**Kick-off: six-axis arm for small assembly shops**

We sell automation from a catalogue to small assembly shops, test labs and training schools. They ask for a stand-mounted six-axis industrial arm that loads fixtures and plugs parts together. They have no robot technician, so they do their own repairs. We plan 300 a year.

What it must do:
- Carry 5 kg, centred up to 100 mm beyond the tool face and 50 mm off its axis.
- Reach 948 mm from the base axis to the wrist centre, and repeat within ±0.05 mm.
- Turn its three main axes at 200°/s or more, and the base at least 150° each way.
- Hold its load when power fails. A run into the end of travel at full speed must not break a link.
- Weigh under 50 kg, so that two people and a simple hoist can place it.
- Work at 0 to 45 °C, sealed to IP65.

What it must fit:
- Our stands: four M12 bolts on 180 x 160 mm. The base, with its sockets but no plugs in them, stays within 320 x 220 mm.
- Grippers to ISO 9409-1-31.5-4-M5, with two 4 mm air lines and one eight-contact M12 signal socket close to the wrist.
- Our servo cabinet, 220 V and 3 kVA, which stands apart.

Routine wearing parts and any back-up battery must be changeable on site with hand tools.

Factory cost should stay under $6,500 without the cabinet, and tooling for the whole arm under $80,000.

We have CNC mills and lathes, a sheet-metal corner, a paint booth and assembly benches. Around us are foundries of several kinds, plastic moulders, printing bureaus, forges, extruders, grinders, platers, heat treaters, and cable and circuit-board houses. Drive components come from the usual distributors.

---

## What 5 kg at full stretch asks of the joints

The arm is 390 mm from shoulder (J2) to elbow (J3) and 487 mm on to the wrist centre, with the forearm axis 35 mm above J3. With the shoulder 70 mm ahead of the base axis, reach is 70 + 390 + √(487² + 35²) = 948 mm. The tool face lies 95 mm further out.

The worst holding case is the arm stretched level, with the load 100 mm beyond the tool face:

- J2: 5 x 9.81 x 1.07 = 53 N m for the load, and about 90 for the links by estimated masses: about 140 N m.
- J3: 49 N x 0.68 m = 33 N m, and about 58 with the forearm.
- J4 and J5: 49 N x 0.20 m = 10 N m, and about 10.5 with the wrist.
- J6: 49 N x 0.05 m = 2.5 N m.

J1 carries no weight but swings about 12.5 kg m² (estimate).

## Layout: where motors, belts and cables go

| Choice | Taken | Alternative, and why it loses |
|---|---|---|
| Reduction | strain wave gears | Planetary gears: 1 arcminute of backlash is 0.28 mm at 948 mm, against ±0.05 |
| Motors of J1 to J5 | beside the joint, with a toothed belt | On the axis: inside the drum the J2 motor would block the cable way, as it would on J1. Outside, with 124 mm behind its flange, it would end at least 190 mm from the arm's middle, against 115 now |
| Shoulder and elbow | a drum between two cheeks | One cheek: narrower, but belts and cables share a side |
| Links | aluminium sand castings | Die casting: dies for ten shapes this size won't fit $80,000. Iron: the drives weigh 21 kg, and iron links would take the arm past 50 kg |

The cheeks put the J2 and J3 belts on one side and the harness on the other, so these belts come off without touching a cable. The price is width: 190 mm over the castings and 230 over the covers.

## Six drives

Joint torque from the motor is its rated torque times the gearing, at 70% efficiency. At J1 to J3 the reducer's housing is what turns, seen from the motor, which makes 100:1 into 101 and 80:1 into 81.

| Axis | Motor | Belt and reducer | Needs, N m | Motor gives | Reducer rated | Set speed |
|---|---|---|---|---|---|---|
| J1 | 750 W | 30:36, 100:1 | acceleration | 204 | 178 | 237°/s |
| J2 | 750 W | 30:36, 100:1 | 140 | 204 | 178 | 267°/s |
| J3 | 400 W | 28:32, 80:1 | 58 | 84 | 63 | 300°/s |
| J4 | 100 W | 24:40, 50:1 | 10.5 | 19 | 16 | 337°/s |
| J5 | 100 W | 40:30, 80:1 | 10.5 | 13 | 15 | 545°/s |
| J6 | 50 W | direct, 50:1 | 2.5 | 5.6 | 5.4 | 588°/s |

J2 needs the size 32 reducer, as size 25 gives 63 N m. J1 takes the same motor, reducer, plate and pulley, which saves part numbers. The amplifiers hold both to 333 N m peak.

At J5 a flat reducer keeps the forearm slim: its shaft stands 2.5 mm behind the flange, where the deep unit of that size has 35.5. At J6 a cup set 50 mm across fits inside the 62 mm nose. The flat closed unit, 66 mm at its narrowest, would not.

Every motor has a brake. J2's holds 3.2 x 1.2 x 101 = 388 N m at the joint, J3's 120 and J5's 19, all above the load.

## Links and joints

Crossed rollers carry each joint: the reducers' own at J1 to J5, a separate bearing at J6. At J2 and J3 a 50 x 65 x 7 ball bearing supports the far cheek on a hollow steel stub. The shoulder hub passes torque by friction: at its weaker ring, twelve M5 screws at 7 kN on a 72 mm circle give 12 x 7 x 0.15 x 36 = 454 N m, against 333.

The links' walls are about 5 mm and the side covers' 3.5 to 4, for mould filling and stiffness. The load's 29 N m puts about 1 MPa into the neck's octagon.

## Hitting the end of travel

Cast links should not take the blow, so cheap pieces deform first. These energies are estimates, still to be tested. They leave out the rotors, pulleys and reducer shafts, which by their masses add about 35 J at J1, 45 at J2 and 15 at J3. That makes 142 J against the pin's 130, 177 against the 170 of J2's cups and 75 against the 85 of J3's, before any push from a motor still driving.

- J1: a steel pin under the turret meets a lug on the pedestal. Peak torque puts 333 / 0.105 = 3.2 kN on it and leaves it straight. A full-speed run-in brings 107 J, and the pin absorbs 130 by bending.
- J2 and J3: aluminium cups, 14 mm across with a 1.3 mm wall, fold at about 8.5 kN over 10 mm, which is 85 J each. J2 lands on two (170 J against 132), J3 on one (85 against 60).

## Pieces and how they are made

| Pieces | Material | Process at 300 a year | What it asks of the shape |
|---|---|---|---|
| Pedestal, turret, upper arm, elbow, neck, fork, wrist, side covers | A356 | sand casting, then milling | 1.2° draft, 2.5 mm stock on milled faces |
| Nose, cap, motor adapter, cable tubes, J1 tube flange | 6061-T6 | turning | fits that belong together cut in one chucking |
| Drive hubs | 7075-T6 | turning | all pilots in one chucking |
| Reducer pulleys | 6061-T6 | turned from toothed bar | no flanges |
| Idle stubs | C45 | turning, grinding | journal under the J2 and J3 seals to be hardened and ground to Ra 0.8 or finer; the model still has plain C45 at Ra 1.6 |
| Tool flange, ring nut, stop pin | 42CrMo4 | turning; flange also ground | |
| Crush cups | 6063-T6 | turning | even wall |
| Motor plates | 6061-T6, S235 | laser cutting, milling | slots for belt tension |
| Flat covers | 5052-H32 | laser cutting | flat outlines |
| Clamps, brackets, flexspline washer | DC01 | laser cutting; all but the washer also bent | |
| Encoder back-up board | FR4 | etched and assembled | |
| Liners, guards, tray, plug holder | PA12 | powder printing | no mould to pay for |
| Gaskets | nitrile foam and sheet | laser cutting | steel rings set the foam's squeeze |

Motors, reducers, belts, motor pulleys, bearings, seals, sockets and screws are bought. Nitrile seals suit 0 to 45 °C.

## Cables through turning joints

The harness rises through J1 in a tube fixed to the turret, crosses the shoulder drum, leaves by the hollow stub, runs up under the far cover and enters the elbow by its stub. A slimmer bundle goes on through J4. Robot cable takes 360° of twist a metre. J1 has about 730 mm free, so 170° gives 233° a metre. J5 is the tightest: 120° over 385 mm is 312.

The wrist and tool lines part in the upper arm at seven keyed plugs and two air unions, all 9 mm across. The plugs of the lines that go on to the forearm pass the 15 mm J4 tube one by one. Air and signal end on top of the forearm.

## Building and opening it

1. Fit both large reducers to the turret, lower it into the pedestal and screw it to the deck. Add the J1 pulley, motor and belt from below.
2. Lower the upper arm over the drum; push hub and stub in from the sides.
3. Fit the elbow, with its J4 drive and J3 reducer, the same way. Add the J2 and J3 motors and belts.
4. Add neck, fork and wrist, then the J6 motor and the nose.
5. Thread the harness, set the zeros with key and pin, and close the covers.

Motor plates slide 2 mm each way to tension the belts. The encoders' back-up cell has its own lid on the rear plate.

## Check against the brief

- Payload: met for holding, except that J3 isn't shown: its 58 of 63 N m rests on an estimated forearm. The forearm's mass has to be summed from the model; if J3 comes out over 63, it needs a lighter forearm or a larger reducer.
- Reach: met, 948 mm.
- Repeatability: to be tested.
- Speed: 237°/s on the slowest main axis, against 200. Motors stay under 6,000 rpm but run above their 3,000 rpm rating point, so full load at full speed is to be tested.
- Base turn: met, 170° each way against 150.
- Holding without power: met by brake ratings. The brakes act through the belts, though, so an arm held out in front would drop on whoever takes off the J2 or J3 belt. For that job the manual has the arm, with the tool empty and the cabinet's limits off, creep onto its cups: a little past 75° back at J2 and 55° down at J3. There its weight presses J2 back with about 40 N m and J3 down with about 24, less than 0.5 kN on a cup that folds at 8.5, so nothing drops when the belt comes off. After a broken belt, or with a dead drive, a sling must hold the arm first.
- End-of-travel impact: not met by the sums on J1 and J2, which need a stronger pin and cups or a lower set speed, still at least 200°/s; to be tested on J1 to J3. J3 is held to 300°/s, which costs some cycle time: at the 389 that its motor allows, a load centred 100 mm beyond the tool face would bring about 100 J against the cup's 85, where it now brings about 60. A used pin or cup must be replaced. Missed on J5, which has no mechanical stop and relies on the cabinet's limits: a little past 120° its nose would strike the fork. It needs a stop sized for its run-in energy, which may cost some of that angle. Where the wrist can land in the fork's narrow throat, how far the stop gives and what angle is left have to be worked out. J4 and J6 rely on the cabinet too, but their 360° and 720° already take in a whole turn, so beyond them no link is struck; J4 could tear its harness, and J6 the user's hoses. So J4 needs a stop too, one that slides to allow the whole turn, and J6's limits must be set to suit the hoses.
- Mass: met, about 42 kg against 50, 21 of it drives. The hoist's bracket, for the turret's four M5 threads, isn't drawn yet.
- Base: met, 277 x 192 mm over the fittings, within 320 x 220, with the given bolts.
- Tool face: met. Grippers centre in its 20 mm recess or on a 40 mm step, 4 mm high. The flange is 62 mm across, where the standard has 40, so without the step one that centres on the rim wouldn't fit. The step leaves the outer M4 threads 3 mm deep, which suits hose clamps but not tools.
- Services: met, with the outlets 207 to 227 mm behind the wrist centre. The user must lead hoses and cable from there past J5 and J6.
- Supply: motor ratings add up to 2,150 W; draw from 3 kVA is to be tested.
- IP65 and temperature: to be tested.
- Service on site: missed on the J1 belt, to be tested for the rest. The J1 belt is the weak spot: the arm comes off its bolts and the harness is drawn down. The J4 belt also needs its harness unplugged. Lifting the arm off takes a hoist as well as hand tools, so the J1 belt misses the target. Could the stands have an opening under the base, or may this one job need the hoist?
- Cost and tooling: not costed. Quotes have to be added up against $6,500 and $80,000 before release. Sand castings, the shared J1 and J2 drive and one forearm cover for both sides serve them.
- Castings: thick bosses and lugs on thin walls are hard to feed. The first ones should be sectioned.

The model that follows doesn't have the stops of J4 and J5 yet, nor the changes for J1's and J2's run-in and for the idle stubs' journals. These hold up its release, and so do the check of J3's load, the quotes and the question about the J1 belt.

design.py (build123d, millimetres) builds the pieces and their assembly, and ends with product, the parts list, where each made piece names the folder of its shop programs. Its other words: bodies: what moves as one, the first standing still; joins: how the copies of a body hold; joints: a tree, each at 0 in the pose drawn; couples: gears, screws, belts and cables; cables: drawn only; order: each copy with the way it comes from, and how far; show: about six seconds of the product at work; stands: false if it is held, hung or bolted down; mounted: what a wall, door or bench holds; yearly: how many are made in a year; spec: the ratings, loads, sizes and flows of such a product; drives: what moves each axis; tools: tool points with their payload; unit: two parts of one bought reducer or screw; tolerances: datums, sizes and fits that matter, by piece. Part 1 of 5:

FILE: design.py
"""Six-axis industrial arm, 5 kg payload, 948 mm reach: sand-cast aluminium links, AC servos, toothed belts and strain wave reducers."""

import math
from collections import defaultdict
from functools import cache
from typing import NamedTuple

from build123d import *


# ---------------------------------------------------------------- axes
SHOULDER_OFFSET = 70  # J2 ahead of J1
SHOULDER_HEIGHT = 337
UPPER_ARM = 390  # J2 to J3
ARM_LEAN = 4.5
ELBOW_OFFSET = 35  # J4 above J3
FOREARM = 487  # J3 to the wrist centre
WRIST = 95  # wrist centre to the flange face
J1_RANGE, J2_RANGE, J3_RANGE = 170, (-75, 135), (-55, 125)  # each way; forward from upright; up from level
STOP_MARGIN = 1.5  # degrees from the end of J2's or J3's range to its stop

# ---------------------------------------------------------------- shop standards
DRAFT = math.tan(math.radians(1.2))
STOCK = 2.5  # on cast faces that are machined
PRINT = 20  # length of a core print
BLEND = 4  # where cast forms meet
LEAD_IN = 0.5
PILOT_PLAY = 0.06  # H7/f7; it comes off the spigot
CLOSE_PLAY = 0.01  # H6/g5, on the pilots that centre the J6 cup set
CLAMP_GAP = 0.15  # a cap or ring stands this far off its seat, so that it bears on the bearing's ring
BEARING_GRIP = 0.02  # H7 on a seat this much under its bearing is K7
PITCH = {2.5: 0.45, 3: 0.5, 4: 0.7, 5: 0.8, 6: 1, 8: 1.25, 12: 1.75, 16: 1.5}
CLEAR = {2.5: 2.9, 3: 3.4, 4: 4.5, 5: 5.5}
HEAD = {2.5: 4.5, 3: 5.5, 4: 7, 5: 8.5}  # ISO 4762
HEX_KEY = {2.5: 2, 3: 2.5, 4: 3, 5: 4}
WASHER = {4: (4.3, 9, 0.8), 5: (5.3, 10, 1)}  # ISO 7089
SEALING_RING = {5: (5.2, 9, 1), 8: (8.2, 11.5, 1)}  # DIN 7603 A
BONDED_SEAL = (4.5, 5.4, 7, 1, 0.15)  # M4: bore of the lip, bore and outside of the steel ring, thickness, and what the lip stands out
GASKET_T, GASKET_FIT = 1.5, 1  # closed-cell foam under the covers, and the same squeezed
GASKET_STOP = (4.3, 6, GASKET_FIT)  # a steel ring round each cover screw sets the squeeze
CORD, THIN_CORD, CORNER_SEAT, CORNER_SUNK = 1.5, 1, 1.4, 0.38  # O-rings; in cords, the chamfer that takes one under a flange, and how deep it lies there
RING_GROOVE = (2, 1.15)  # width and depth for an O-ring in a face
HATCH_T = 2
COVER_EAR, COVER_SINK, COVER_BOSS_R, RIM_BOSS_R = 4, 9, 7.5, 5.5  # bosses
ZERO_W, ZERO_DEPTH = 3, 2.5  # the notches and pin holes by which the axes are set to zero


# ---------------------------------------------------------------- bought drive parts
class Reducer(NamedTuple):
    """A closed strain wave unit with crossed rollers. z = 0 is its flange's face on the input side; the output looks up."""

    size: int
    ratio: int
    rated: float
    peak: float
    flange: tuple  # diameter, thickness, bolt circle, screws, thread
    body: tuple  # diameter, depth under the flange
    output: tuple  # diameter, height, bolt circle, screws, thread, pilot recess, depth of the threads
    shaft: tuple  # diameter, bore, its end under the flange, its end above
    drive: tuple  # the pulley's end of the shaft: diameter, bolt circle, M3 screws
    grams: tuple  # housing, output, shaft


R32 = Reducer(32, 100, 178, 433, (147, 11, 132, 12, 5), (115, 32.5), (97, 25, 72, 12, 5, 58, 7.5), (47, 36, 39.5, 25), (47, 41.5, 6), (3060, 900, 400))
R25 = Reducer(25, 80, 63, 137, (115, 9, 102, 12, 4), (90, 27.5), (76, 21, 57, 12, 4, 50, 6), (40, 29, 33.5, 21), (40, 34.5, 6), (1428, 420, 200))
R17 = Reducer(17, 50, 16, 34, (84, 7, 74, 12, 3), (64, 28.5), (54, 20, 40, 12, 3, 29, 4.5), (24, 19, 35.5, 21), (32, 25.5, 6), (680, 200, 120))
R17_FLAT = Reducer(17, 80, 15, 29, (76, 4, 70, 8, 3), (62, 0), (42, 24, 30, 8, 3, 20, 6), (14, 0, 2.5, 19), (22, 16, 4), (290, 135, 35))
FLAT_FLANGE = (66, 28)  # the flat unit's flange is oblong: width, corner radius
COVER_PCD = {32: 74, 25: 58}  # three M3 threads in the input cover, by size
OUTPUT_PROUD, OUTPUT_RECESS, INPUT_THREAD = 3, 3, 4.5  # the output stands out of its housing; depth of its pilot, and of the threads in the shaft
UNIT_GAP = 0.45  # between the turning parts of a bought unit
CUP_OD, CUP_W, CUP_PCD, CUP_SCREWS, CUP_PD = 50, 6, 44, 6, 35.56  # strain wave cup set 14: circular spline
CUP_DEPTH, CUP_BOSS, CUP_BOSS_T, CUP_BORE, CUP_BOSS_PCD, CUP_HUB, CUP_HUB_H, CUP_RATIO = 17.5, 23, 3, 11, 17, 14.6, 6, 50


class Motor(NamedTuple):
    """An AC servo with brake and encoder. z = 0 is its flange's face; the shaft looks up, the sockets along x."""

    watts: int
    torque: float
    brake: float
    frame: int
    flange: tuple  # thickness, pilot, bolt circle, thread, screws
    shaft: tuple  # diameter, length, key
    lengths: tuple  # stator, brake, encoder
    cap: int  # the encoder's diameter
    rotor: tuple  # diameter, length
    grams: tuple  # stator, rotor, brake, encoder


M750 = Motor(750, 2.4, 3.2, 80, (8, 70, 90, 5, 4), (19, 33, 6), (68, 34, 22), 50, (40, 46), (1500, 600, 700, 100))
M400 = Motor(400, 1.3, 1.3, 60, (7, 50, 70, 4, 4), (14, 32, 5), (63, 29, 22), 42, (30, 43), (780, 300, 340, 80))
M100 = Motor(100, 0.32, 0.32, 40, (6, 30, 46, 4, 2), (8, 22, 3), (48, 30, 18), 30, (18, 30), (300, 90, 180, 50))
M50 = Motor(50, 0.16, 0.32, 40, (5, 30, 46, 4, 2), (6, 18, 2), (32, 30, 18), 30, (18, 16), (200, 60, 180, 50))
MOTOR_PILOT_H = 2
SHAFT_SHOULDER, SHAFT_END_TAP, LEAD_OUTLET = (8, 2.5), (3, 6), 4.8  # of the 50 W motor; its flat screw-on plugs stand this far over its frame


class Belt(NamedTuple):
    """A round-tooth belt, and the groove that its pulleys have."""

    pitch: int
    width: int
    back: float
    land: float
    tooth: tuple  # half a tooth: along the belt, depth under the land
    groove: tuple  # HTD: radius, depth, radius of the teeth's edges
    face: float  # of a pulley without flanges
    hub: tuple  # of a bought motor pulley: length, flange thickness, face, set screws' thread
    reach: float  # from the motor's flange to the middle of the belt


HTD5 = Belt(5, 15, 1.168, 0.572, ((0.58, 1.942), (1.069, 1.608), (1.436, 0.969), (1.6, 0)), (1.56, 2.16, 0.48), 19, (8, 1.5, 17, 5), 21)
HTD3 = Belt(3, 9, 0.799, 0.381, ((0.354, 1.148), (0.653, 0.944), (0.877, 0.553), (1.05, 0)), (0.91, 1.28, 0.3), 11, (7.5, 1.2, 10.3, 3), 17.5)


class Stage(NamedTuple):
    """The belt from a motor to its reducer: teeth of the reducer's pulley, of the motor's and of the belt."""

    belt: Belt
    large: int
    small: int
    teeth: int
    motor: Motor
    reducer: Reducer
    reach: float  # from the reducer's shaft end to the middle of the belt
    floor: float  # and to the heads of the pulley's screws

    @property
    def radii(self):
        return self.large * self.belt.pitch / math.tau, self.small * self.belt.pitch / math.tau

    @property
    def centres(self):
        straight = (self.teeth - (self.large + self.small) / 2) * self.belt.pitch / 2
        return (straight + math.sqrt(straight**2 - 2 * (self.radii[0] - self.radii[1]) ** 2)) / 2


STAGE1 = Stage(HTD5, 36, 30, 66, M750, R32, 30, 26.5)
STAGE2 = STAGE1._replace(teeth=99)
STAGE3 = Stage(HTD5, 32, 28, 86, M400, R25, STAGE1.reach, STAGE1.floor)
STAGE4 = Stage(HTD3, 40, 24, 75, M100, R17, 5.5, 6.5)
STAGE5 = Stage(HTD3, 30, 40, 120, M100, R17_FLAT, 3.5, 6.5)
PULLEY_SKIRT = 2  # over the shaft's end
GROOVE_OPENING = 0.02  # between the arcs of a groove and of its edges; it leaves short flanks that open by about 6 degrees
PLATE_SLIDE = 2  # each way, to tighten a belt
PLATE_T = {80: 8, 60: 6, 40: 4}
PLATE_OUTLINE = {80: [(-56, -43, 6), (56, -43, 6)], 60: [(-31, -31, 6), (-18, -44, 6), (18, -44, 6), (31, -31, 6)], 40: [(-20, -20, 4), (37, -20, 4)]}  # one half
J1_SLOTS, J2_SLOTS = ([(x, way * y) for x, y in ((48, 36), (-48, near)) for way in (1, -1)] for near in (36, 26))  # J1's posts stand outside its belt, J2's near screws closer in
PLATE_SLOTS = {80: J1_SLOTS + J2_SLOTS[2:], 60: [(12, 37), (-12, 37), (-12, -37), (12, -37)], 40: [(28, 13), (28, -13)]}
IDLE_BEARING, IDLE_SEAL = (50, 65, 7), (50, 65, 7)  # 6810 and its lip seal, at J2 and J3
WRIST_BEARING = (30, 42, 7)  # 6806-2RS
TOOL_BEARING, TOOL_SEAL = (25, 41, 8), (30, 37, 4)  # crossed rollers
J1_SEAL, WEAR_SLEEVE = (155, 170, 8), (154, 12)  # the lip runs on a hard sleeve: its bore and length
CRUSH_D, CRUSH_L, CRUSH_WALL, CRUSH_FLOOR = 14, 18, 1.3, 3  # the stops of J2 and J3 are cups that fold up
STOP_D, STOP_SLEEVE = 10, (9.5, 16, 10)  # the stop of J1 is a steel pin with a soft sleeve stretched over it
CRUSH_Y, ARM_LUG_Y, STOP_LUG_Y = 59, 53, 65  # the cups beside the cheeks; their lugs reach in to this y
PRESS = 0.03  # on the diameter of a pressed pin
TIE_W, TIE_T, TIE_HEAD = 4.8, 1.3, (5.6, 8, 7.9)  # cable ties
HARNESS_R, WRIST_HARNESS_R = 14.5, 7.5  # the bundle through J1, and through J4
HARNESS_CLIP = (28, 12, 1.4, 5, 22, 28, 5.3)  # a nylon P-clip: bore, width, thickness, screw, out to the screw and to the end, hole
PLUG_CLIPS = {"power": (12, 10, 1.2, 4, 14, 19, 4.4), "encoder": (10, 10, 1.2, 4, 13, 18, 4.4)}  # the same round the plugs of the J6 motor's leads, which differ in size and gender
CLIP_BEND = 1
LEAD_PLUG_L = 36  # those plugs, mated
LEAD_TIE, LEAD_TIE_AT = (4.6, 0.3, (3.3, 7, 6.5)), 21  # a coated steel tie holds the leads on the J6 motor: width, thickness, head; behind the wrist centre
POWER_D, ENCODER_D, SIGNAL_D = {750: 6.5, 400: 6, 100: 4.5, 50: 4.5}, 3.5, 4  # cables

# ---------------------------------------------------------------- pedestal: origin on J1, at the floor
FOOT_FRONT, FOOT_BACK, FOOT_W, FOOT_T, FOOT_R = -106, 120, 192, 14, 16
BOLT_L, BOLT_W, BOLT_HOLE, BOLT_SPOT = 180, 160, 13, 25  # four M12 floor bolts
DOWEL_D, DOWEL_Y = 8, 87
PEDESTAL_H, PEDESTAL_R, PEDESTAL_WALL = 206, 89, 5
PEDESTAL_ROWS = [(10, 102, 93, 1.02), (80, 99.5, 91.6, 0.93), (150, 95.5, 90.2, 0.78), (PEDESTAL_H + 4, PEDESTAL_R, PEDESTAL_R, 0.55)]  # height, half length, half width, fullness; the sides have draft
FLUTE_R, FLUTE_TOP_R, FLUTE_EDGE = 17, 31, 6
BOX_END, BOX_HALF, BOX_TOP, BOX_SHOULDER, BOX_TOP_HALF = 147, 57, 186, 151, 38
BOX_FRAME = 12  # round the connector window
LUG_X, LUG_HALF, LUG_TOP, LUG_FOOT, LUG_FLARE = (86, 113), 6, 205, 11, 195  # the J1 stop meets this lug; below LUG_FLARE it widens
LOOP_R, LOOP_Z, LOOP_FALL, CLIP_AT = 32, 88, 5, (8, 38.5, 22)  # the harness winds down the front of the pedestal, falling so much in 45 degrees, and ends in a clip
DECK_LOW, DECK_HIGH, DECK_EARTH = 173, 184, (-20, 58)
FLOOR_OPENING = [(-76, -68, 30), (58, -68, 20), (76, -46, 20), (138, -46, 12)]  # one half
FLOOR_PLATE = [(-87, -79, 40), (63, -79, 25), (84, -54.5, 15), (144, -54.5, 6)]
FLOOR_SCREWS = [(-81.5, 0), (-40, -73.5), (35, -73.5), (139, -49.5), (139, 49.5), (35, 73.5), (-40, 73.5)]
FLOOR_RECESS, FLOOR_LEDGE = 5.5, 15
PANEL_T = 4
PANEL_SCREWS = [(way * y, z) for y, z in ((51, 20), (50, 84), (48.5, 148), (33, 179)) for way in (1, -1)]
POWER_SHELL, ENCODER_SHELL = (50.8, 39.7, 44.5), (38, 29, 29)  # square-flange bayonet sockets, shells 28 and 20: flange, hole pitch, diameter
POWER_AT, ENCODER_AT = (20, 43), (-27, 40)
AIR_INLETS, SIGNAL_INLET, EARTH_AT = [(14, 77), (32, 77)], (-33, 72), (-9, 78)
BOARD_L, BOARD_W, BOARD_T, BOARD_Z, BOARD_PITCH, BOARD_HOLE = 80, 36, 1.6, 107, (72, 28), 3.2
CELL_WINDOW, CELL_LID, CELL_LID_PITCH = (62, 32), (88, 44), 75  # the cell is changed through a lid of its own
TRAY_WALL, TRAY_BOSS_H, TRAY_BOSS_R, TRAY_NOTCH = 1.5, 4, 3.5, (8, 3, -17)  # a tray shuts the board off from the motor wiring
STANDOFF_D, STANDOFF_L, STANDOFF_THREAD, EARTH_STUD = 4.2, 18, 6, (4, 10)  # self-clinching
BOARD_PLUG, BOARD_PLUG_PITCH = (-12, -11), 2.5
HOLDER_Y, HOLDER_PEGS, HOLDER_PEG_D = 6, (23.25, -6), 2.64  # the AA holder's two pegs, about its middle
SOCKET_T, SOCKET_TAIL, SOCKET_GASKET = 3.2, 7, (1, 0.8)  # flange, tail; the rubber under the flange, and the same squeezed
TERMINAL_T, TERMINAL_L, TERMINAL_AXIS, EARTH_D = 0.8, 16, 2.5, 2.5
TOOTHED_WASHER = (4.3, 8, 0.5)  # DIN 6798 A; it bites through the paint under the earth lug
AIR_THREAD, AIR_TUBE, AIR_TAIL, AIR_AXIS, AIR_REACH, AIR_HEX = 8, 4, 9, 7, 12, 12
SIGNAL_THREAD, SIGNAL_TAIL = 16, 9  # M12 sockets, IEC 61076-2-101

# ---------------------------------------------------------------- turret: origin on J1, in its lower face
TURRET_Z = PEDESTAL_H + 1
J2_AT = (-SHOULDER_OFFSET, SHOULDER_HEIGHT - TURRET_Z)
DISC_RIM, DISC_DECK = 35, 44
SKIRT_H, J1_SEAT = 13, 4
DRUM_R, DRUM_HALF, DRUM_WALL = 79, 65, 5
OUTPUT_Y = DRUM_HALF + 1  # the output faces of the J2 and J3 reducers
TURRET_NECK_HALF, TURRET_NECK_FRONT = 50, -74
SLOPE_ANGLE, SLOPE_OUT = 25, 86  # the turret's back: lean from upright, distance from J2
HATCH_DOWN, HATCH_L, HATCH_W, HATCH_RIM = 84, 66, 84, 6
BLOCK_FRONT, BLOCK_HALF, BLOCK_TOP, J1_STOP_X = -116, 19, 82, -105
STOP_PIN_D, STOP_PIN_SEAT, STOP_SLOT = 14, 28, (15, 30, 28)  # the J1 pin: its shank, and the slot that it bends in
FORWARD_LUG, BACK_RIB = [(70, 0), (97, 0), (97, 10), (70, 28)], [(70, 0), (150, 0), (130, 18), (70, 18)]  # for the J2 cups: out from J2, and on along their way
PAD_PITCH, PAD_Z, PAD_R, PAD_OUT = 60, 29, 7, 91  # for a carrying bracket
SHELF_X, SHELF_DOWN, SHELF_T = 20, 14, 6  # for the earth screw under the hatch
TEST_PORT = (-16, -63, 42)  # for the leak test; a screw shuts it

# ---------------------------------------------------------------- upper arm: origin on J2, z towards J3
ARM_LOW_R, ARM_TOP_R, ARM_FRONT, ARM_BACK = 80, 61, -24, 87
ARM_OUTLINE = [(0, 0, ARM_LOW_R), (ARM_BACK - 600, 130, 600), (ARM_BACK - 260, 272, 260), (0, UPPER_ARM, ARM_TOP_R), (ARM_FRONT - 70, 264, -70), (ARM_FRONT - 70, 140, -70)]
ARM_HALF, ARM_GAP, ARM_WALL = 95, 68, 5
CHEEK_FLOOR, CHEEK_PAD = 73, 77
ARM_COVER_H, ARM_COVER_ROUND, ARM_COVER_WALL = 19, 24, 4
ARM_SCREWS = [(-69, -32), (-20, 128), (-20, 274), (-49, 418), (56, 381), (82, 279), (82, 130), (76, 14)]
LEDGE, WEB_STOP_DROP = -13, 78  # the web's cup lands on the turret's block, this far under J2
FORWARD_STOP = (90, 116.5, 22)  # J2's cup on the far cheek: radius and angle of its mouth, length of its lug
BACK_STOP = (95, 35.5, 48)  # the same of J2's cups on both cheeks
ELBOW_STOP = (72, -46, 21, 32)  # J3's two cups, back to back on the far cheek: radius, angle of their lug and from there to each mouth, the lug's run out to the web
SHOULDER_GAP = [(-120, -110, 5), (115, -110, 5), (115, 130.5, 5), (-4.5, 90, 2), (LEDGE, 97, 3), (LEDGE, 105, 6), (-30, 140, 6), (-120, 140, 5)]
SHOULDER_ARCH = (-150, 133, 28)  # seen from the front: from, to, corner radius
ELBOW_GAP = [(-100, 255, 5), (-31, 255, 6), (-10, 296, 20), (45, 296, 60), (115, 352, 5), (115, 480, 5), (-100, 480, 5)]
ELBOW_ARCH = (262, 520, 24)
MOTOR_BAY = [(-3, 95, 5), (82, 124, 8), (82, 318, 8), (47, 291, 40), (-6, 291, 8), (-19, 264, 10), (-19, 134, 8), (-8, 108, 8), (-8, 99, 4)]
J2_MOTOR_X, J3_MOTOR_X = 30, 32
CABLE_WINDOW = (0, 60, 160, 240)
TOOLING_D, ARM_TOOLING = 6.6, [(24, 109), (-10, 226), (73, 226), (72, 297)]  # for the screws that hold the casting on the mill
HARNESS_X, SPLIT_Z, CLAMP_SPAN = 30, 200, 100  # the harness is split in two rows of plugs, midway between two clamps
ARM_CLAMPS = [(HARNESS_X, SPLIT_Z + way * CLAMP_SPAN / 2) for way in (-1, 1)]
SPLIT_D, SPLIT_L, SPLIT_PITCH, SPLIT_ROWS = 9, 32, 12, (15, 26)  # those plugs, mated; their two rows lie this far over the holder's feet
HOLDER_PITCH, HOLDER_B, HOLDER_FOOT, HOLDER_LEG, HOLDER_WALL, HOLDER_BARB = 77, 12, 4.5, 2.5, 1.2, 0.4
CLAMP_W, CLAMP_H, CLAMP_B, CLAMP_PITCH, CLAMP_T = 40, 26, 14, 60, 1.5
WRAP_B, WRAP_HIGH, WRAP_WIDE, WRAP_SQUEEZE = 12, 18, {"Lower": 27, "Upper": 21}, 1  # foam round the harness in each clamp: its width, and the bundle in it
ARM_EARTH = (73, 178)
HUB2, HUB3 = (90, 118, 104, 10, 5, 5, 82), (72, 98, 86, 10, 4, 4.5, 65)  # drive hubs: body, flange, bolt circle, screws, thread, flange's thickness, O-ring
HUB_SPIGOT_H = 2.5
STUB, WRIST_STUB = (56, 80, 68, 6, 4), (44, 62, 53, 6, 3)  # idle stubs: the first five of these
STUB_BORE, WRIST_STUB_BORE, STUB_FLANGE_T = 42, 24, 4

# ---------------------------------------------------------------- elbow housing: origin on J3
ELBOW_FRONT, ELBOW_BACK, ELBOW_DRUM_R, ELBOW_WALL = -84, 67, 62, 5
ELBOW_HALF, ELBOW_HIGH, ELBOW_BEVEL = 50, 49, 17.5  # the octagon round J4
ELBOW_TOP = ELBOW_OFFSET + ELBOW_HIGH
ELBOW_RIDGE, ELBOW_EAVES = 8, 46  # the top slopes from this x down to this height at the back
CHIN_HALF = 44
CHIN = [(-82, -8, 8), (-51, -64, 7), (34, -64, 30), (ELBOW_BACK + 14, -53, 8), (ELBOW_BACK + 14, 30, 8), (-82, 30, 8)]
VENT_X, VENT_Z, VENT_PITCH, VENT_H, VENT_DEPTH = -71, 15, 16, 12, 7
LID_X, LID_Y, LID_WAIST, LID_BOSS_R, LID_SUNK = (-65, -25), 42, 31, 5.5, 1.5
SNOUT, J4_MOTOR_Y, BULKHEAD_T = 4, 12, 6.3
REAR_OPENING, REAR_COVER = (-30, 34, -50, 33), (-43, 43, -54, 44)
REAR_SCREWS = [(way * 38, z) for z in (-43, -3, 38) for way in (1, -1)]
ELBOW_LUG = [(56, 0), (79.5, 0), (79, 4), (70, 16), (56, 25)]  # for the J3 cups: out from J3, and on along their way
GUARD_T, GUARD_GAP = 1.5, 1  # the cups over the free ends of the J2 and J3 input shafts

# ---------------------------------------------------------------- neck: origin on J4, in its rear face
NECK_GAP, NECK_L, NECK_WALL = 1, 121, 4.5
NECK_REAR, NECK_FRONT = (50.3, 49.3, 17.5), (48, 47, 16.5)  # half width, half height, bevel
NECK_WEB, NECK_FLANGE, NECK_BORE, NECK_RING, FORK_RING = 8, 10, 48, 47, 65  # the last two are O-rings
NECK_SPIGOT, NECK_SPIGOT_H, NECK_SEAM, NECK_PCD, NECK_SCREWS = 70, 3, 0.4, 57, 6
NECK_DOWEL = (4, 10)  # it clocks the fork
SLEEVE_D, SLEEVE_BORE, SLEEVE_L, SLEEVE_FLANGE, SLEEVE_SPIGOT = 17, 15, 78, (46, 2), (22, 4)  # the J4 cable tube
COIL_R, COIL_TURNS, COIL_END = 32, 1.5, 133  # the wrist's harness lies in a coil in the neck
TUBE_D, TUBE_BORE, TUBE_L, TUBE_HEAD = 34, 31, 99, (36, 10)  # the J1 cable tube, and the head by which it is pressed into its flange
TUBE_FLANGE_T, TUBE_ROOF, TUBE_TOP, TUBE_HUB, TUBE_BRACKET = 3, 8, 20, 58, (23.5, 8)  # that flange, and the screws of the bracket on it
LINER_T, LINER_LIP, LINER_PLAY = 1.5, 3, 0.3  # nylon liners keep the cables off the steel stubs

# ---------------------------------------------------------------- forearm fork: origin at the wrist centre
FORK_END = FOREARM + ELBOW_FRONT - NECK_GAP - NECK_L
FORK_NOSE_R, FORK_HIGH, FORK_WAIST, FORK_TAIL, FORK_TAIL_HIGH = 44.5, 48, 95, 245, 46.5
FORK_OUTLINE = [(0, 0, FORK_NOSE_R), (FORK_WAIST, 900 - FORK_HIGH, 900), (FORK_TAIL - 10, 10 - FORK_TAIL_HIGH, 10), (FORK_TAIL - 10, FORK_TAIL_HIGH - 10, 10), (FORK_WAIST, FORK_HIGH - 900, 900)]
FORK_HALF, FORK_GAP, FORK_THROAT, FORK_WALL = 51, 37, 70, 4.5
FORK_FLOOR, FORK_PAD, J5_PAD, FORK_WEB = 41.5, 43, 47, 9
FORK_COVER_H, FORK_COVER_ROUND, FORK_COVER_WALL = 18, 24, 3.5
FORK_SCREWS = [(x, way * z) for x, z in ((-14, 37), (86, 43), (227, 40)) for way in (1, -1)]
END_CAP = (68, 8)  # closes the way to the neck's screws
PLUG_X, PLUG_Y, PLUG_SCREW_Z = 172, 30, 36  # a boss on the floor and one under the roof carry the J6 plugs
LEAD_LOOP_X, LEAD_LOOPS, LEAD_RISE = 68, {"power": (28, 48), "encoder": (33, 45.5)}, 1.25  # each J6 lead lies in a loop under the far cover: radius, first y; its rise in 45 degrees
AIR_OUTLETS, SIGNAL_OUTLET, OUTLET_Z = [(207, -15), (207, 15)], (227, 0), 45

# ---------------------------------------------------------------- wrist: origin at the wrist centre; lengths along J6 count towards the flange
WRIST_HALF, WRIST_DRUM_R, WRIST_FRONT, WRIST_TAIL, WRIST_WALL = 35, 41, 48, 53, 4.5
WRIST_SQUARE, WRIST_CORNER = 64, 9
WRIST_RING, CAP_RING, MOTOR_RING, WRIST_PLAY = 36, 45, 34, 1.2  # O-rings; end play of the idle bearing
LEAD_WAY = (27.5, 11)  # a channel for the J6 motor's leads: out to this y, half width
MOTOR_ROOM, MOTOR_WALL = 3.5, 1  # round the J6 motor: to the cored faces, and to the milled wall on the reducer's side
WRIST_SCREWS = [(u * a, v * b) for a, b in ((27.5, 21.5), (21.5, 27.5)) for u in (1, -1) for v in (1, -1)]
J6_MOTOR_AT, ADAPTER_D, ADAPTER_FLOOR, ADAPTER_T = 34, 57, 5, 4
NOSE_AT, NOSE_D, NOSE_FLANGE_T, NOSE_SPIGOT, NOSE_SPIGOT_H, NOSE_BORE = WRIST_FRONT + ADAPTER_T, 62, 6, 53, 7, 38
NOSE_GROOVES, GROOVE_W, GROOVE_DEPTH = (68.5, 73), 1, 0.5
NOSE_END, CAP_END, CAP_PCD, CAP_SCREWS = 78.5, 82, 55, 16
TOOL_BEARING_AT, JOURNAL_END, CUP_SEAT, CUP_WASHER_T = 69, 70.5, 66, 1  # the flexspline's boss seats on the end of the flange's shaft
CLAMP_RING_D, CLAMP_RING_T, RING_THREAD, RING_SLOT = 31, 2.6, (24, 0.5), (1.2, 1)  # a ring nut on that shaft clamps the bearing; its four slots, in from the rim and deep
END_WASHER = (3.2, 9, 0.8)  # ISO 7093, on the J6 motor's shaft
FLANGE_D, FLANGE_T = 62, 10
TOOL_PCD, TOOL_THREAD, TOOL_PIN, TOOL_RECESS = 31.5, 5, 5, 20  # ISO 9409-1-31.5-4-M5
TOOL_CENTRE, TOOL_OUTER_PCD, TOOL_RECESS_H, TOOL_HOLE_DEPTH = 9, 50, 4, 6
TOOL_RIM, TOOL_RIM_H, TOOL_OUTER_DEPTH = 40, 4, 3  # a step at the face, for grippers that centre on the rim; the outer threads start behind it


# ================================================================ outlines and features
SIDE = Plane.XZ  # sketches seen from the belt side: x, z
END = Plane.YZ  # sketches seen from the rear: y, z


def corners(points):
    """The circles that round the corners (x, y, radius) of an anticlockwise polygon."""
    circles = []
    for a, b, c in zip(points[-1:] + points[:-1], points, points[1:] + points[:1]):
        into, out = (Vector(b[:2]) - Vector(a[:2])).normalized(), (Vector(c[:2]) - Vector(b[:2])).normalized()
        centre = Vector(b[:2]) + (out - into) * (b[2] / abs(into.cross(out).Z))
        circles.append((centre.X, centre.Y, math.copysign(b[2], into.cross(out).Z)))
    return circles


def both_halves(points):
    """The corners of an outline that is the same on each side of the x axis."""
    return corners(points + [(x, -y, r) for x, y, r in points[::-1]])


def oblong(x0, x1, y0, y1, r):
    return corners([(x0, y0, r), (x1, y0, r), (x1, y1, r), (x0, y1, r)])


def octagon(half, high, bevel, parted=False):
    """One that is parted across its sides has draft on them."""
    quarter = [(half, high - bevel, 4), (half - bevel, high, 4)]
    points = [(half + (high - bevel) * DRAFT, 0, 100)] * parted + quarter + [(-u, v, r) for u, v, r in quarter[::-1]]
    return corners(points + [(-u, -v, r) for u, v, r in points])


def outline(circles, inset=0.0, least=1.0):
    """A closed line of arcs and tangents, anticlockwise round circles (x, y, r; r < 0 is a hollow), drawn in by inset."""
    if len(circles) == 1:
        return Wire.make_circle(circles[0][2] - inset, Plane(circles[0][:2]))
    ways = []
    for a, b in zip(circles, circles[1:] + circles[:1]):
        ways.append(math.atan2(b[1] - a[1], b[0] - a[0]) - math.acos((a[2] - b[2]) / math.dist(a[:2], b[:2])))
    arcs = []
    for (x, y, r), first, last in zip(circles, ways[-1:] + ways[:-1], ways):
        turn = (last - first) % math.tau if r > 0 else -((first - last) % math.tau)
        middle, radius = first + turn / 2, math.copysign(max((r - inset) * math.copysign(1, r), least), r)
        shift = (r - inset - radius) / math.cos(turn / 2)
        x, y = x + shift * math.cos(middle), y + shift * math.sin(middle)
        arcs.append([(x + radius * math.cos(a), y + radius * math.sin(a)) for a in (first, middle, last)])
    return Wire([edge for a, b in zip(arcs, arcs[1:] + arcs[:1]) for edge in (Edge.make_three_point_arc(*a), Edge.make_line(a[2], b[0]))])


def layers(plane, circles, steps, ruled=True, least=1.0):
    """A solid through one outline at several (height over the plane, inset)."""
    return Solid.make_loft([plane.offset(h) * outline(circles, inset, least) for h, inset in steps], ruled)


def prism(plane, circles, low, high, inset=0.0):
    return Solid.extrude(plane.offset(low) * Face(outline(circles, inset)), plane.z_dir * (high - low))


def slab(circles, half, edge=0.0, inset=0.0):
    """A side outline, half to each side of the parting at y = 0, with draft and rounded edges."""
    solid = layers(SIDE, circles, [(-half, inset), (0, inset - half * DRAFT), (half, inset)])
    return solid.fillet(edge, [e for e in solid.edges() if abs(e.center().Y) > half - 0.01]) if edge else solid


def blended(body, *others, above=-math.inf):
    """Cast forms that run into a body with a fillet, which leaves out the edges under a height."""
    joined = body.fuse(*others)
    return joined.fillet(BLEND, [edge for edge in new_edges(body, *others, combined=joined) if edge.bounding_box().max.Z > above])


def half_section(points):
    """A face through (radius, height) or (radius, height, corner radius)."""
    face = Face(Wire.make_polygon([p[:2] for p in points]))
    for p in points:
        if len(p) > 2:
            face = face.fillet_2d(p[2], [face.vertices().sort_by_distance(p[:2])[0]])
    return face


def turned(plane, points):
    """A half section turned about the plane's normal."""
    return Solid.revolve(Plane.XZ * half_section(points), 360, Axis.Z).moved(plane.location)


def side_at(x, z, y=0.0, way=-1):
    """A plane across y through (x, y, z) that looks along way; its x is the piece's."""
    return Plane((x, y, z), x_dir=(1, 0, 0), z_dir=(0, way, 0))


def end_at(x, way, y=0.0, z=0.0):
    """A plane across x that looks along way; its y is the piece's z."""
    return Plane((x, y, z), x_dir=(0, way, 0), z_dir=(way, 0, 0))


def level(z, way=1, x=0.0, y=0.0):
    return Plane((x, y, z), x_dir=(1, 0, 0), z_dir=(0, 0, way))


def grid(length, width, x=0.0, y=0.0):
    return [(x + u * length / 2, y + v * width / 2) for u, v in ((1, 1), (-1, 1), (-1, -1), (1, -1))]


def circle_of(pcd, count, start=0.0):
    return [(pcd / 2 * math.cos(a := math.radians(start + k * 360 / count)), pcd / 2 * math.sin(a)) for k in range(count)]


def swung(at, angle):
    """A point of a plane, turned anticlockwise about the origin."""
    return tuple(Vector(at).rotate(Axis.Z, angle))[:2]


def on_side(way, points):
    """Points (x, z) in the coordinates of a side face that looks along way."""
    return [(x, -way * z, *rest) for x, z, *rest in points]


def side_outline(way, circles):
    return on_side(way, circles)[::-way]


def bolt_ring(sizes):
    """The screws of a reducer, hub or stub, from its (.., .., bolt circle, screws, ..)."""
    if sizes == R17_FLAT.flange:
        return [at for at in circle_of(sizes[2], 12, 15) if abs(at[1]) < FLAT_FLANGE[1]]
    return circle_of(sizes[2], sizes[3], 15 if sizes[3] == 12 else 0)


def bosses(plane, points, r, low, high, lean=DRAFT):
    """Cast bosses of radius r at the height high, which widen towards low."""
    return [turned(plane.shift_origin(plane.from_local_coords(p)), [(0, low), (r + abs(high - low) * lean, low), (r, high), (0, high)]) for p in points]


def stop_lug(axis, angle, travel, shape, side, root):
    """A cast lug from y = root outwards, on that side. Its face runs out from the axis at angle, and meets a cup that comes anticlockwise (travel 1) or clockwise."""
    points = [(*tuple(Vector(axis) + Vector(swung((out, travel * on), angle)))[:2], 1) for out, on in shape][::travel]
    return layers(side_at(0, 0, 0, side), side_outline(side, corners(points)), [(root, (root - STOP_LUG_Y) * DRAFT), (STOP_LUG_Y, 0)])


def dome(circles, height, reach, wall=0.0):
    """The crown of a cover over z = 0, or with wall the room under it."""
    steps = [((height - wall) * math.sin(a), wall + (reach - wall) * (1 - math.cos(a))) for a in map(math.radians, (12, 28, 44, 59, 73, 86))]
    return layers(Plane.XY, circles, [(-2 * STOCK, wall - 0.35), (-0.5, wall - 0.05), *steps[:-1], (height - wall, steps[-1][1])], ruled=False, least=BLEND)


def squircle(z, a, b, full):
    """A section of the pedestal: a fullness of 0.55 is round, 1 nearly square."""
    quarter = [(a, 0), (a, full * b), (full * a, b), (0, b)]
    return Wire([Edge.make_bezier(*[(u * x, v * y, z) for x, y in quarter[:: u * v]]) for u, v in ((1, 1), (-1, 1), (-1, -1), (1, -1))])


class Holes(NamedTuple):
    """A pattern in a face that looks out of the metal. kind: drill (through), tap (blind), tap through, ream (blind), spot (a flat floor, cleared by depth above)."""

    face: Plane
    points: list
    d: float
    depth: float
    kind: str = "drill"

    @property
    def drilled(self):
        """Diameter and depth of the drill that goes first."""
        return (round(self.d - PITCH[self.d], 2), self.depth + 2.2 * PITCH[self.d]) if self.kind == "tap" else (self.d - 0.2, self.depth + 0.8)

    def cutters(self):
        section = [(0, 0), (self.d / 2, 0), (self.d / 2, self.depth if self.kind == "spot" else -self.depth)]
        if self.kind in ("tap", "ream"):
            d, depth = self.drilled
            section += [(d / 2, -self.depth), (d / 2, -depth), (0, -depth - d / 2 * math.tan(math.radians(20)))]
        else:
            section.append((0, section[-1][1]))
        tool = turned(Plane.XY, section)
        return [tool.moved(self.face.location * Pos(p)) for p in self.points]

    def places(self, lift=0.0):
        return [self.face.location * Pos(*p, lift) for p in self.points]

    def threads(self):
        return [{"male": False, "d": self.d, "pitch": PITCH[self.d], "from": list(self.face.from_local_coords(p)), "to": list(self.face.from_local_coords((*p, -self.depth)))} for p in self.points]


class Seat(NamedTuple):
    """A round bore from a face. One that fits is H7, with a lead-in; above: how far it is cleared over the face; cord: of an O-ring in the lead-in."""

    face: Plane
    d: float
    depth: float
    fit: bool = False
    above: float = 0.0
    cord: float = 0.0

    @property
    def lead(self):
        return CORNER_SEAT * self.cord or LEAD_IN

    def cutters(self):
        r, lead = self.d / 2, self.lead * self.fit
        mouth = [(r, -lead), (r + lead + self.above, self.above)] if self.fit else [(r, self.above)]
        return [turned(self.face, [(0, -self.depth), (r, -self.depth), *mouth, (0, self.above)])]


class Groove(NamedTuple):
    """For an O-ring of the bore d in a face; the mating face stands gap off."""

    face: Plane
    d: float
    gap: float = 0.0

    @property
    def depth(self):
        return RING_GROOVE[1] - self.gap

    def cutters(self):
        inner, outer = ((self.d + CORD + way * RING_GROOVE[0]) / 2 for way in (-1, 1))
        return [turned(self.face, [(inner, -self.depth), (outer, -self.depth), (outer, 0), (inner, 0)])]


class Pad(NamedTuple):
    """A milled flat within an outline, cleared by above; a round spigot of the diameter island may stay."""

    face: Plane
    circles: list
    above: float
    island: float = 0.0

    def cutters(self):
        room = prism(self.face, self.circles, 0, self.above)
        return [room.cut(Solid.make_cylinder(self.island / 2, self.above + 2, self.face.offset(-1))) if self.island else room]


class Lead(NamedTuple):
    """The lead-in on the end of a spigot."""

    face: Plane
    d: float
    size: float = LEAD_IN

    def cutters(self):
        return [turned(self.face, [(self.d / 2 + 0.2, -self.size - 0.2), (self.d / 2 + 0.2, 0.2), (self.d / 2 - self.size - 0.2, 0.2)])]


class Backface(NamedTuple):
    """A flat on the far side of a wall, cut through the wall's bore. Its face looks at the spindle."""

    face: Plane
    d: float
    bore: float
    width: float = 6

    def cutters(self):
        return [Solid.make_cylinder(self.d / 2, self.width, self.face.offset(-self.width))]


def zero_notch(face, at, depth=ZERO_DEPTH):
    """A notch in the rim of a face. It runs out from the axis, and takes a gauge pin at the point at, or a key."""
    ends = [Vector(at) + Vector(at).normalized() * run for run in (-0.5, 8)]
    return Pad(face.offset(-depth), [(end.X, end.Y, ZERO_W / 2) for end in ends], depth + 1)


def zero_pin_hole(face, at, wall):
    """It goes on from the thread of a cover screw, which shuts it."""
    return Holes(face, [at], ZERO_W, wall + 0.5, "ream")


def machine(*features):
    """Cuts the features out of the part that is being built."""
    add([tool for feature in features for tool in feature.cutters()], mode=Mode.SUBTRACT)


def chamfered(section):
    """A half section through (radius, height) or (radius, height, chamfer), with the chamfers cut."""
    points = []
    for a, b, c in zip(section[-1:] + section[:-1], section, section[1:] + section[:1]):
        if len(b) == 2:
            points.append(b)
        else:
            points += [tuple(u + (v - u) * b[2] / math.dist(b[:2], other[:2]) for u, v in zip(b[:2], other[:2])) for other in (a, c)]
    return points


def turn(section):
    """Turns a half section about z, in the part that is being built."""
    revolve(Plane.XZ * Face(Wire.make_polygon(chamfered(section))), Axis.Z)


# ================================================================ pedestal
J1_OUTPUT_Z = TURRET_Z + J1_SEAT - R32.output[1]
J1_BELT_Z = J1_OUTPUT_Z - STAGE1.reach
J1_MOTOR = level(J1_BELT_Z - HTD5.reach, x=STAGE1.centres)
J1_POSTS = [(STAGE1.centres + x, y) for x, y in J1_SLOTS]
BOX_SIDE = [(BOX_HALF + 1.5, -20, 5), (BOX_HALF - 2, BOX_SHOULDER, 8), (BOX_TOP_HALF, BOX_TOP, 8)]


def box_outline(bottom=-20):
    side = [(BOX_SIDE[0][0] - (bottom + 20) * DRAFT, bottom, BOX_SIDE[0][2]), *BOX_SIDE[1:]]
    return corners(side + [(-y, z, r) for y, z, r in side[::-1]])


def flipped(points):
    return [(x, -y, *rest) for x, y, *rest in points]


FOOT_FACE = Pad(level(0, -1), oblong(FOOT_FRONT - 12, BOX_END + 16, -FOOT_W / 2 - 12, FOOT_W / 2 + 12, 11), 2 * STOCK)
FLOOR_SEAT = Pad(level(FLOOR_RECESS, -1), both_halves([(x + math.copysign(0.5, x), y - 0.5, r + 0.5) for x, y, r in FLOOR_PLATE]), FLOOR_RECESS + 1)
FLOOR_TAPS = Holes(FLOOR_SEAT.face, FLOOR_SCREWS, 4, 6.5, "tap")
FOOT_BOLTS = Holes(level(0, -1), grid(BOLT_L, BOLT_W), BOLT_HOLE, FOOT_T + 1)
FOOT_DOWELS = Holes(level(0, -1), [(0, DOWEL_Y), (0, -DOWEL_Y)], DOWEL_D, 9, "ream")
FOOT_SPOTS = Holes(level(FOOT_T - 1.5), grid(BOLT_L, BOLT_W), BOLT_SPOT, 4, "spot")
J1_POST_FACES = Holes(level(J1_MOTOR.origin.Z + PLATE_T[80], -1), J1_POSTS, 13, STOCK + 1, "spot")
J1_POST_TAPS = Holes(J1_POST_FACES.face, J1_POSTS, 5, 12, "tap")
PEDESTAL_RIM = Pad(level(PEDESTAL_H), [(0, 0, PEDESTAL_R + 6)], 2 * STOCK)
J1_SEAL_SEAT = Seat(level(PEDESTAL_H), J1_SEAL[1], J1_SEAL[2] + 0.5, True)
DECK_PAD = Pad(level(J1_OUTPUT_Z + 2), [(0, 0, 58)], 2 * STOCK)
DECK_PILOT = Seat(DECK_PAD.face, R32.output[0], 2, True)
DECK_BORE = Seat(level(J1_OUTPUT_Z), R32.shaft[0] + 7, J1_OUTPUT_Z - DECK_LOW + 1)
DECK_HOLES = Holes(level(J1_OUTPUT_Z), bolt_ring(R32.output), CLEAR[5], J1_OUTPUT_Z - DECK_LOW)
DECK_UNDERSIDE = Backface(level(DECK_LOW + 3), 84, DECK_BORE.d)
DECK_EARTH_TAP = Holes(level(DECK_LOW, -1), flipped([DECK_EARTH]), 4, 7, "tap")
CLIP_SPOT = Holes(level(CLIP_AT[2] + HARNESS_CLIP[0] / 2 + HARNESS_CLIP[2], -1), flipped([(CLIP_AT[0], CLIP_AT[1] + HARNESS_CLIP[4])]), 13, STOCK + 1, "spot")
CLIP_TAP = Holes(CLIP_SPOT.face, CLIP_SPOT.points, HARNESS_CLIP[3], 10, "tap")
J1_ZERO_AT = (0, PEDESTAL_R + 0.5)
PEDESTAL_ZERO = zero_notch(PEDESTAL_RIM.face, J1_ZERO_AT)
PANEL_FACE = Pad(end_at(BOX_END, 1), oblong(-BOX_HALF - 14, BOX_HALF + 14, -14, BOX_TOP + 12, 11), 4 * STOCK)
PANEL_TAPS = Holes(PANEL_FACE.face, PANEL_SCREWS, 4, 7.5, "tap")
PANEL_WINDOW = corners([(45, 19, 8), (44, 144, 8), (28, 173, 8), (-28, 173, 8), (-44, 144, 8), (-45, 19, 8)])


def pedestal_column(wall=0.0):
    column = Solid.make_loft([squircle(z, a - wall, b - wall, n) for z, a, b, n in PEDESTAL_ROWS])
    flutes = [Solid.make_cone(FLUTE_R + wall, FLUTE_TOP_R + wall, PEDESTAL_H + 10, level(0, 1, x, y)) for x, y in grid(BOLT_L, BOLT_W)]
    fluted = column.cut(*flutes)
    return fluted if wall else fluted.fillet(FLUTE_EDGE, [edge for edge in new_edges(column, *flutes, combined=fluted) if edge.center().Z > FOOT_T])


@cache
def pedestal_skin():
    with BuildPart() as skin:
        add(layers(Plane.XY, oblong(FOOT_FRONT, FOOT_BACK, -FOOT_W / 2, FOOT_W / 2, FOOT_R), [(-STOCK, -STOCK * DRAFT), (FOOT_T, FOOT_T * DRAFT)]))
        fillet(skin.edges().group_by(Axis.Z)[-1], 3)
        box = prism(END, box_outline(), 40, BOX_END + 20) & layers(Plane.XY, oblong(0, BOX_END + 2, -90, 90, 5), [(-STOCK, -BOX_TOP * DRAFT), (BOX_TOP + 5, 0)])
        add(blended(pedestal_column(), box, above=FOOT_T))
        rows = ((BOX_TOP - 2, LUG_FOOT + 1, 0.5), (LUG_FLARE, LUG_HALF + 0.25, 0.25), (LUG_TOP, LUG_HALF, 0))
        add(Solid.make_loft([level(z) * outline(oblong(LUG_X[0], LUG_X[1] + more, -half, half, 2)) for z, half, more in rows], True))
        split(bisect_by=level(PEDESTAL_H + STOCK), keep=Keep.BOTTOM)
        well = J1_SEAL[1] / 2 - STOCK
        add(turned(Plane.XY, [(0, J1_OUTPUT_Z + 4), (53, J1_OUTPUT_Z + 4), (54.5, DECK_HIGH, 3), (well - 0.7, DECK_HIGH, 4), (well, PEDESTAL_H + 4), (0, PEDESTAL_H + 4)]), mode=Mode.SUBTRACT)
    return skin.part

@cache
def pedestal_cores():
    with BuildPart() as core:
        add(pedestal_column(PEDESTAL_WALL))
        split(bisect_by=level(DECK_LOW), keep=Keep.BOTTOM)
        add(prism(END, box_outline(), 40, BOX_END - BOX_FRAME, PEDESTAL_WALL) - Solid.make_cylinder(PEDESTAL_R + 1, 30, level(DECK_LOW)))
        split(bisect_by=level(FLOOR_LEDGE), keep=Keep.TOP)
        add(layers(Plane.XY, both_halves(FLOOR_OPENING), [(-STOCK - PRINT, 1), (-STOCK, 0), (FLOOR_LEDGE + 8, 0.5)]))
        add(prism(END, PANEL_WINDOW, BOX_END - BOX_FRAME - 5, BOX_END + PRINT))
        add(turned(Plane.XY, [(0, DECK_LOW - 5), (DECK_BORE.d / 2 - 2, DECK_LOW - 5), (DECK_BORE.d / 2 - 3, PEDESTAL_H), (0, PEDESTAL_H)]))
        add(bosses(Plane.XY, J1_POSTS, 6, BOX_TOP, J1_POST_FACES.face.origin.Z - STOCK), mode=Mode.SUBTRACT)
        add(prism(level(DECK_LOW), oblong(PEDESTAL_R - 6, LUG_X[1] + 6, -LUG_FOOT - 6, LUG_FOOT + 6, 5), 0, 20), mode=Mode.SUBTRACT)  # the roof is thicker under the lug
        x, y = CLIP_SPOT.points[0]
        add(bosses(CLIP_SPOT.face, [(x, y)], 6, -15, STOCK, 0), mode=Mode.SUBTRACT)
        add(prism(CLIP_SPOT.face, oblong(x - 4, x + 4, -FOOT_W / 2, y, 2), -15, -3), mode=Mode.SUBTRACT)
    return [core.part]


def make_pedestal():
    with BuildPart() as pedestal:
        add(pedestal_skin())
        add(pedestal_cores(), mode=Mode.SUBTRACT)
        machine(FOOT_FACE, PEDESTAL_RIM, PANEL_FACE)
        machine(FLOOR_SEAT, J1_POST_FACES, CLIP_SPOT, PEDESTAL_ZERO, FOOT_SPOTS, J1_SEAL_SEAT, DECK_PAD, DECK_UNDERSIDE)
        machine(DECK_PILOT, DECK_BORE)
        machine(FLOOR_TAPS, FOOT_BOLTS, FOOT_DOWELS, J1_POST_TAPS, CLIP_TAP, DECK_HOLES, PANEL_TAPS, DECK_EARTH_TAP)
    return pedestal.part


# ================================================================ turret
def slope_face(out=SLOPE_OUT, down=0.0):
    """The turret's sloping back; its x is the piece's y, its y runs uphill."""
    normal = Vector(math.cos(math.radians(SLOPE_ANGLE)), 0, math.sin(math.radians(SLOPE_ANGLE)))
    plane = Plane(Vector(J2_AT[0], 0, J2_AT[1]) + normal * out, x_dir=(0, 1, 0), z_dir=normal)
    return plane.shift_origin(plane.origin - plane.y_dir * down)


def turret_neck():
    top, foot = slope_face(down=22).origin, slope_face(down=150).origin
    return corners([(TURRET_NECK_FRONT, foot.Z - 14, 12), (foot.X, foot.Z - 14, 10), (foot.X, foot.Z, 12), (top.X, top.Z, 30), (TURRET_NECK_FRONT, top.Z + 65, 12)])


def drive_side(at, unit, drum_r):
    """The face, recess, bore and threads that take a reducer in a drum."""
    face, seat = side_at(*at, -DRUM_HALF), side_at(*at, unit.output[1] - OUTPUT_Y)
    recess = Seat(face, unit.flange[0] + 1, DRUM_HALF + seat.origin.Y)
    d = unit.flange[4]
    return Pad(face, [(0, 0, drum_r + 4)], 2 * STOCK), recess, Seat(seat, unit.body[0], 2.5 * d + 1, True, cord=CORD), Holes(seat, bolt_ring(unit.flange), d, DRUM_THREAD[d], "tap")


def idle_side(at, drum_r):
    """The face and bores for the idle bearing and its seal."""
    face = side_at(*at, DRUM_HALF, 1)
    return Pad(face, [(0, 0, drum_r + 4)], 2 * STOCK), Seat(face, IDLE_BEARING[1] - BEARING_GRIP, IDLE_DEPTH, True), Seat(face.offset(-IDLE_DEPTH), IDLE_BEARING[1] - 5, 5)


def drum_room(at, unit, inner_r):
    """The core in a drum, with its prints; its z runs to the belt side."""
    seat, bore, recess = OUTPUT_Y - unit.output[1], unit.body[0] / 2 - 2, unit.flange[0] / 2 - 1.5
    wall, hub, idle, end = seat - 2.5 * unit.flange[4], IDLE_BEARING[1] / 2 + 6, IDLE_BEARING[1] / 2 - 4.5, DRUM_HALF + STOCK + PRINT
    section = [(0, end), (recess - 1.2, end), (recess, seat + 2), (bore, seat + 2), (bore, wall), (inner_r, wall, 2), (inner_r - 1, DRUM_WALL - DRUM_HALF, 3)]
    section += [(hub + 1, DRUM_WALL - DRUM_HALF, 3), (hub, IDLE_DEPTH + 3.5 - DRUM_HALF), (idle, IDLE_DEPTH + 3.5 - DRUM_HALF), (idle - 1, -end), (0, -end)]
    return turned(side_at(*at), section)


IDLE_DEPTH = IDLE_BEARING[2] + IDLE_SEAL[2] + 1.5
DRUM_THREAD = {5: 8.2, 4: 6.1}  # blind, as they lie outside the O-ring
J2_DRIVE_SIDE, J2_IDLE_SIDE = drive_side(J2_AT, R32, DRUM_R), idle_side(J2_AT, DRUM_R)
SKIRT_END = Pad(level(-SKIRT_H, -1), [(0, 0, PEDESTAL_R - 2)], 3 * STOCK)
TURRET_FACE = Pad(level(0, -1), [(BLOCK_FRONT + 40, 0, 62), (0, 0, PEDESTAL_R + 14)], SKIRT_H + 3 * STOCK, WEAR_SLEEVE[0])
SKIRT_LEAD = Lead(SKIRT_END.face, WEAR_SLEEVE[0])
J1_RECESS = Seat(SKIRT_END.face, R32.flange[0] + 1, SKIRT_H + J1_SEAT)
J1_BORE = Seat(level(J1_SEAT, -1), R32.body[0], 13.5, True)
J1_FLANGE_TAPS = Holes(J1_BORE.face, bolt_ring(R32.flange), 5, 13, "tap through")
STOP_PIN_SLOT = Pad(level(STOP_SLOT[2], -1), oblong(J1_STOP_X - STOP_SLOT[0] / 2, J1_STOP_X + STOP_SLOT[0] / 2, -STOP_SLOT[1] / 2, STOP_SLOT[1] / 2, 7), STOP_SLOT[2] + 1)
STOP_PIN_HOLE = Holes(STOP_PIN_SLOT.face, [(J1_STOP_X, 0)], STOP_PIN_D, STOP_PIN_SEAT, "ream")
J2_STOPS = J2_RANGE[0] - STOP_MARGIN, J2_RANGE[1] + STOP_MARGIN
TURRET_ZERO = zero_notch(TURRET_FACE.face, *flipped([J1_ZERO_AT]))  # a key goes into this notch and the pedestal's at J1 = 0
J2_ZERO = zero_notch(J2_IDLE_SIDE[0].face, *on_side(1, ARM_SCREWS[-1:]))  # a pin goes in through the far cheek when the arm stands upright
HATCH_SEAT = Pad(slope_face(SLOPE_OUT - STOCK, HATCH_DOWN), oblong(-TURRET_NECK_HALF - 10, TURRET_NECK_HALF + 10, -HATCH_L / 2 - 1, HATCH_L / 2 + 1, 9), 5)
HATCH_TAPS = Holes(HATCH_SEAT.face, grid(HATCH_W - 2 * HATCH_RIM, HATCH_L - 2 * HATCH_RIM), 4, 6.5, "tap")
SHELF_TAP = Holes(HATCH_SEAT.face.offset(-SHELF_DOWN), [(SHELF_X, 0)], 4, SHELF_T + 0.5, "tap through")
HATCH_OPENING = Pad(HATCH_SEAT.face.offset(-8), oblong(-HATCH_W / 2 + 13, HATCH_W / 2 - 13, -HATCH_L / 2 + 9, HATCH_L / 2 - 9, 9), 9)
CARRY_TAPS = [Holes(side_at(0, PAD_Z, way * PAD_OUT, way), [(-PAD_PITCH / 2, 0), (PAD_PITCH / 2, 0)], 5, 7.5, "tap") for way in (-1, 1)]
PORT_SPOT = Holes(Plane(Location(TEST_PORT, (SLOPE_ANGLE, 0, 0))), [(0, 0)], 10, 8, "spot")
PORT_TAP = Holes(PORT_SPOT.face, [(0, 0)], 5, 8.5, "tap through")


@cache
def turret_skin():
    half = DRUM_HALF + STOCK
    disc = turned(Plane.XY, [(0, -50), (PEDESTAL_R, -50), (PEDESTAL_R, DISC_RIM, 13), (60, DISC_DECK, 20), (0, DISC_DECK + 1.5)])
    pads = [boss for taps in CARRY_TAPS for boss in bosses(taps.face, taps.points, PAD_R, -20, 0, 0.06)]
    neck = slab(turret_neck(), TURRET_NECK_HALF, 7, 1)
    block = slab(oblong(BLOCK_FRONT, -60, -30, BLOCK_TOP, 12), BLOCK_HALF, 9)
    drum = turned(side_at(*J2_AT), [(0, -half), (DRUM_R, -half), (DRUM_R + half * DRAFT, 0), (DRUM_R, half), (0, half)])
    with BuildPart() as skin:
        add(blended(blended(blended(blended(disc, *pads), neck), block), drum))
        add(stop_lug(J2_AT, FORWARD_STOP[1] + J2_STOPS[1], 1, FORWARD_LUG, 1, BLOCK_HALF - 10))
        add([stop_lug(J2_AT, BACK_STOP[1] + J2_STOPS[0], -1, BACK_RIB, side, TURRET_NECK_HALF - 4) for side in (-1, 1)])
        add(slab(oblong(-200, 200, -2, 260, 5), 100), mode=Mode.INTERSECT)
        add(Solid.make_cylinder(WEAR_SLEEVE[0] / 2 + STOCK, 20, level(-20)) & slab(oblong(-200, 200, -SKIRT_H - 2, 260, 5), 100))
    return skin.part


@cache
def turret_cores():
    bore, recess, wall = R32.body[0] / 2 - 2, R32.flange[0] / 2 - 1.5, J1_SEAT + 12.5
    with BuildPart() as core:
        add(slab(turret_neck(), TURRET_NECK_HALF - DRUM_WALL, 2, 7.5))
        split(bisect_by=level(wall + 1), keep=Keep.TOP)
        add(Solid.make_cylinder(DRUM_R + 1, 40, side_at(*J2_AT, R32.output[1] - OUTPUT_Y + 12.5)), mode=Mode.SUBTRACT)
        add(drum_room(J2_AT, R32, DRUM_R - DRUM_WALL + 0.5))
        low = -SKIRT_H - STOCK - PRINT
        add(turned(Plane.XY, [(0, low - 3), (recess, low), (recess, J1_SEAT - 2), (bore, J1_SEAT - 2), (bore, wall), (PEDESTAL_R - 7, wall, 2), (PEDESTAL_R - 7, 30, 5), (62, DISC_DECK - 5.5, 10), (0, DISC_DECK - 4.5)]))
        add(bosses(PORT_TAP.face, [(0, 0)], 6, 0, -8), mode=Mode.SUBTRACT)
        add(bosses(HATCH_TAPS.face, HATCH_TAPS.points, 5, 0, -11, 0.06), mode=Mode.SUBTRACT)
        add(prism(SHELF_TAP.face, oblong(SHELF_X - 6, TURRET_NECK_HALF + 4, -6, 6, 5), -SHELF_T, 0), mode=Mode.SUBTRACT)
        for taps in CARRY_TAPS:
            add(bosses(taps.face, taps.points, 6, 0, -13), mode=Mode.SUBTRACT)
    return [core.part]


def make_turret():
    with BuildPart() as turret:
        add(turret_skin())
        add(turret_cores(), mode=Mode.SUBTRACT)
        machine(TURRET_FACE, J2_DRIVE_SIDE[0], J2_IDLE_SIDE[0], HATCH_SEAT)
        machine(SKIRT_END, J2_DRIVE_SIDE[1], J2_IDLE_SIDE[1], HATCH_OPENING, PORT_SPOT, STOP_PIN_SLOT, TURRET_ZERO, J2_ZERO)
        machine(SKIRT_LEAD, J1_RECESS, J2_DRIVE_SIDE[2], J2_IDLE_SIDE[2])
        machine(J1_BORE, J1_FLANGE_TAPS, STOP_PIN_HOLE, J2_DRIVE_SIDE[3], HATCH_TAPS, SHELF_TAP, *CARRY_TAPS, PORT_TAP)
    return turret.part
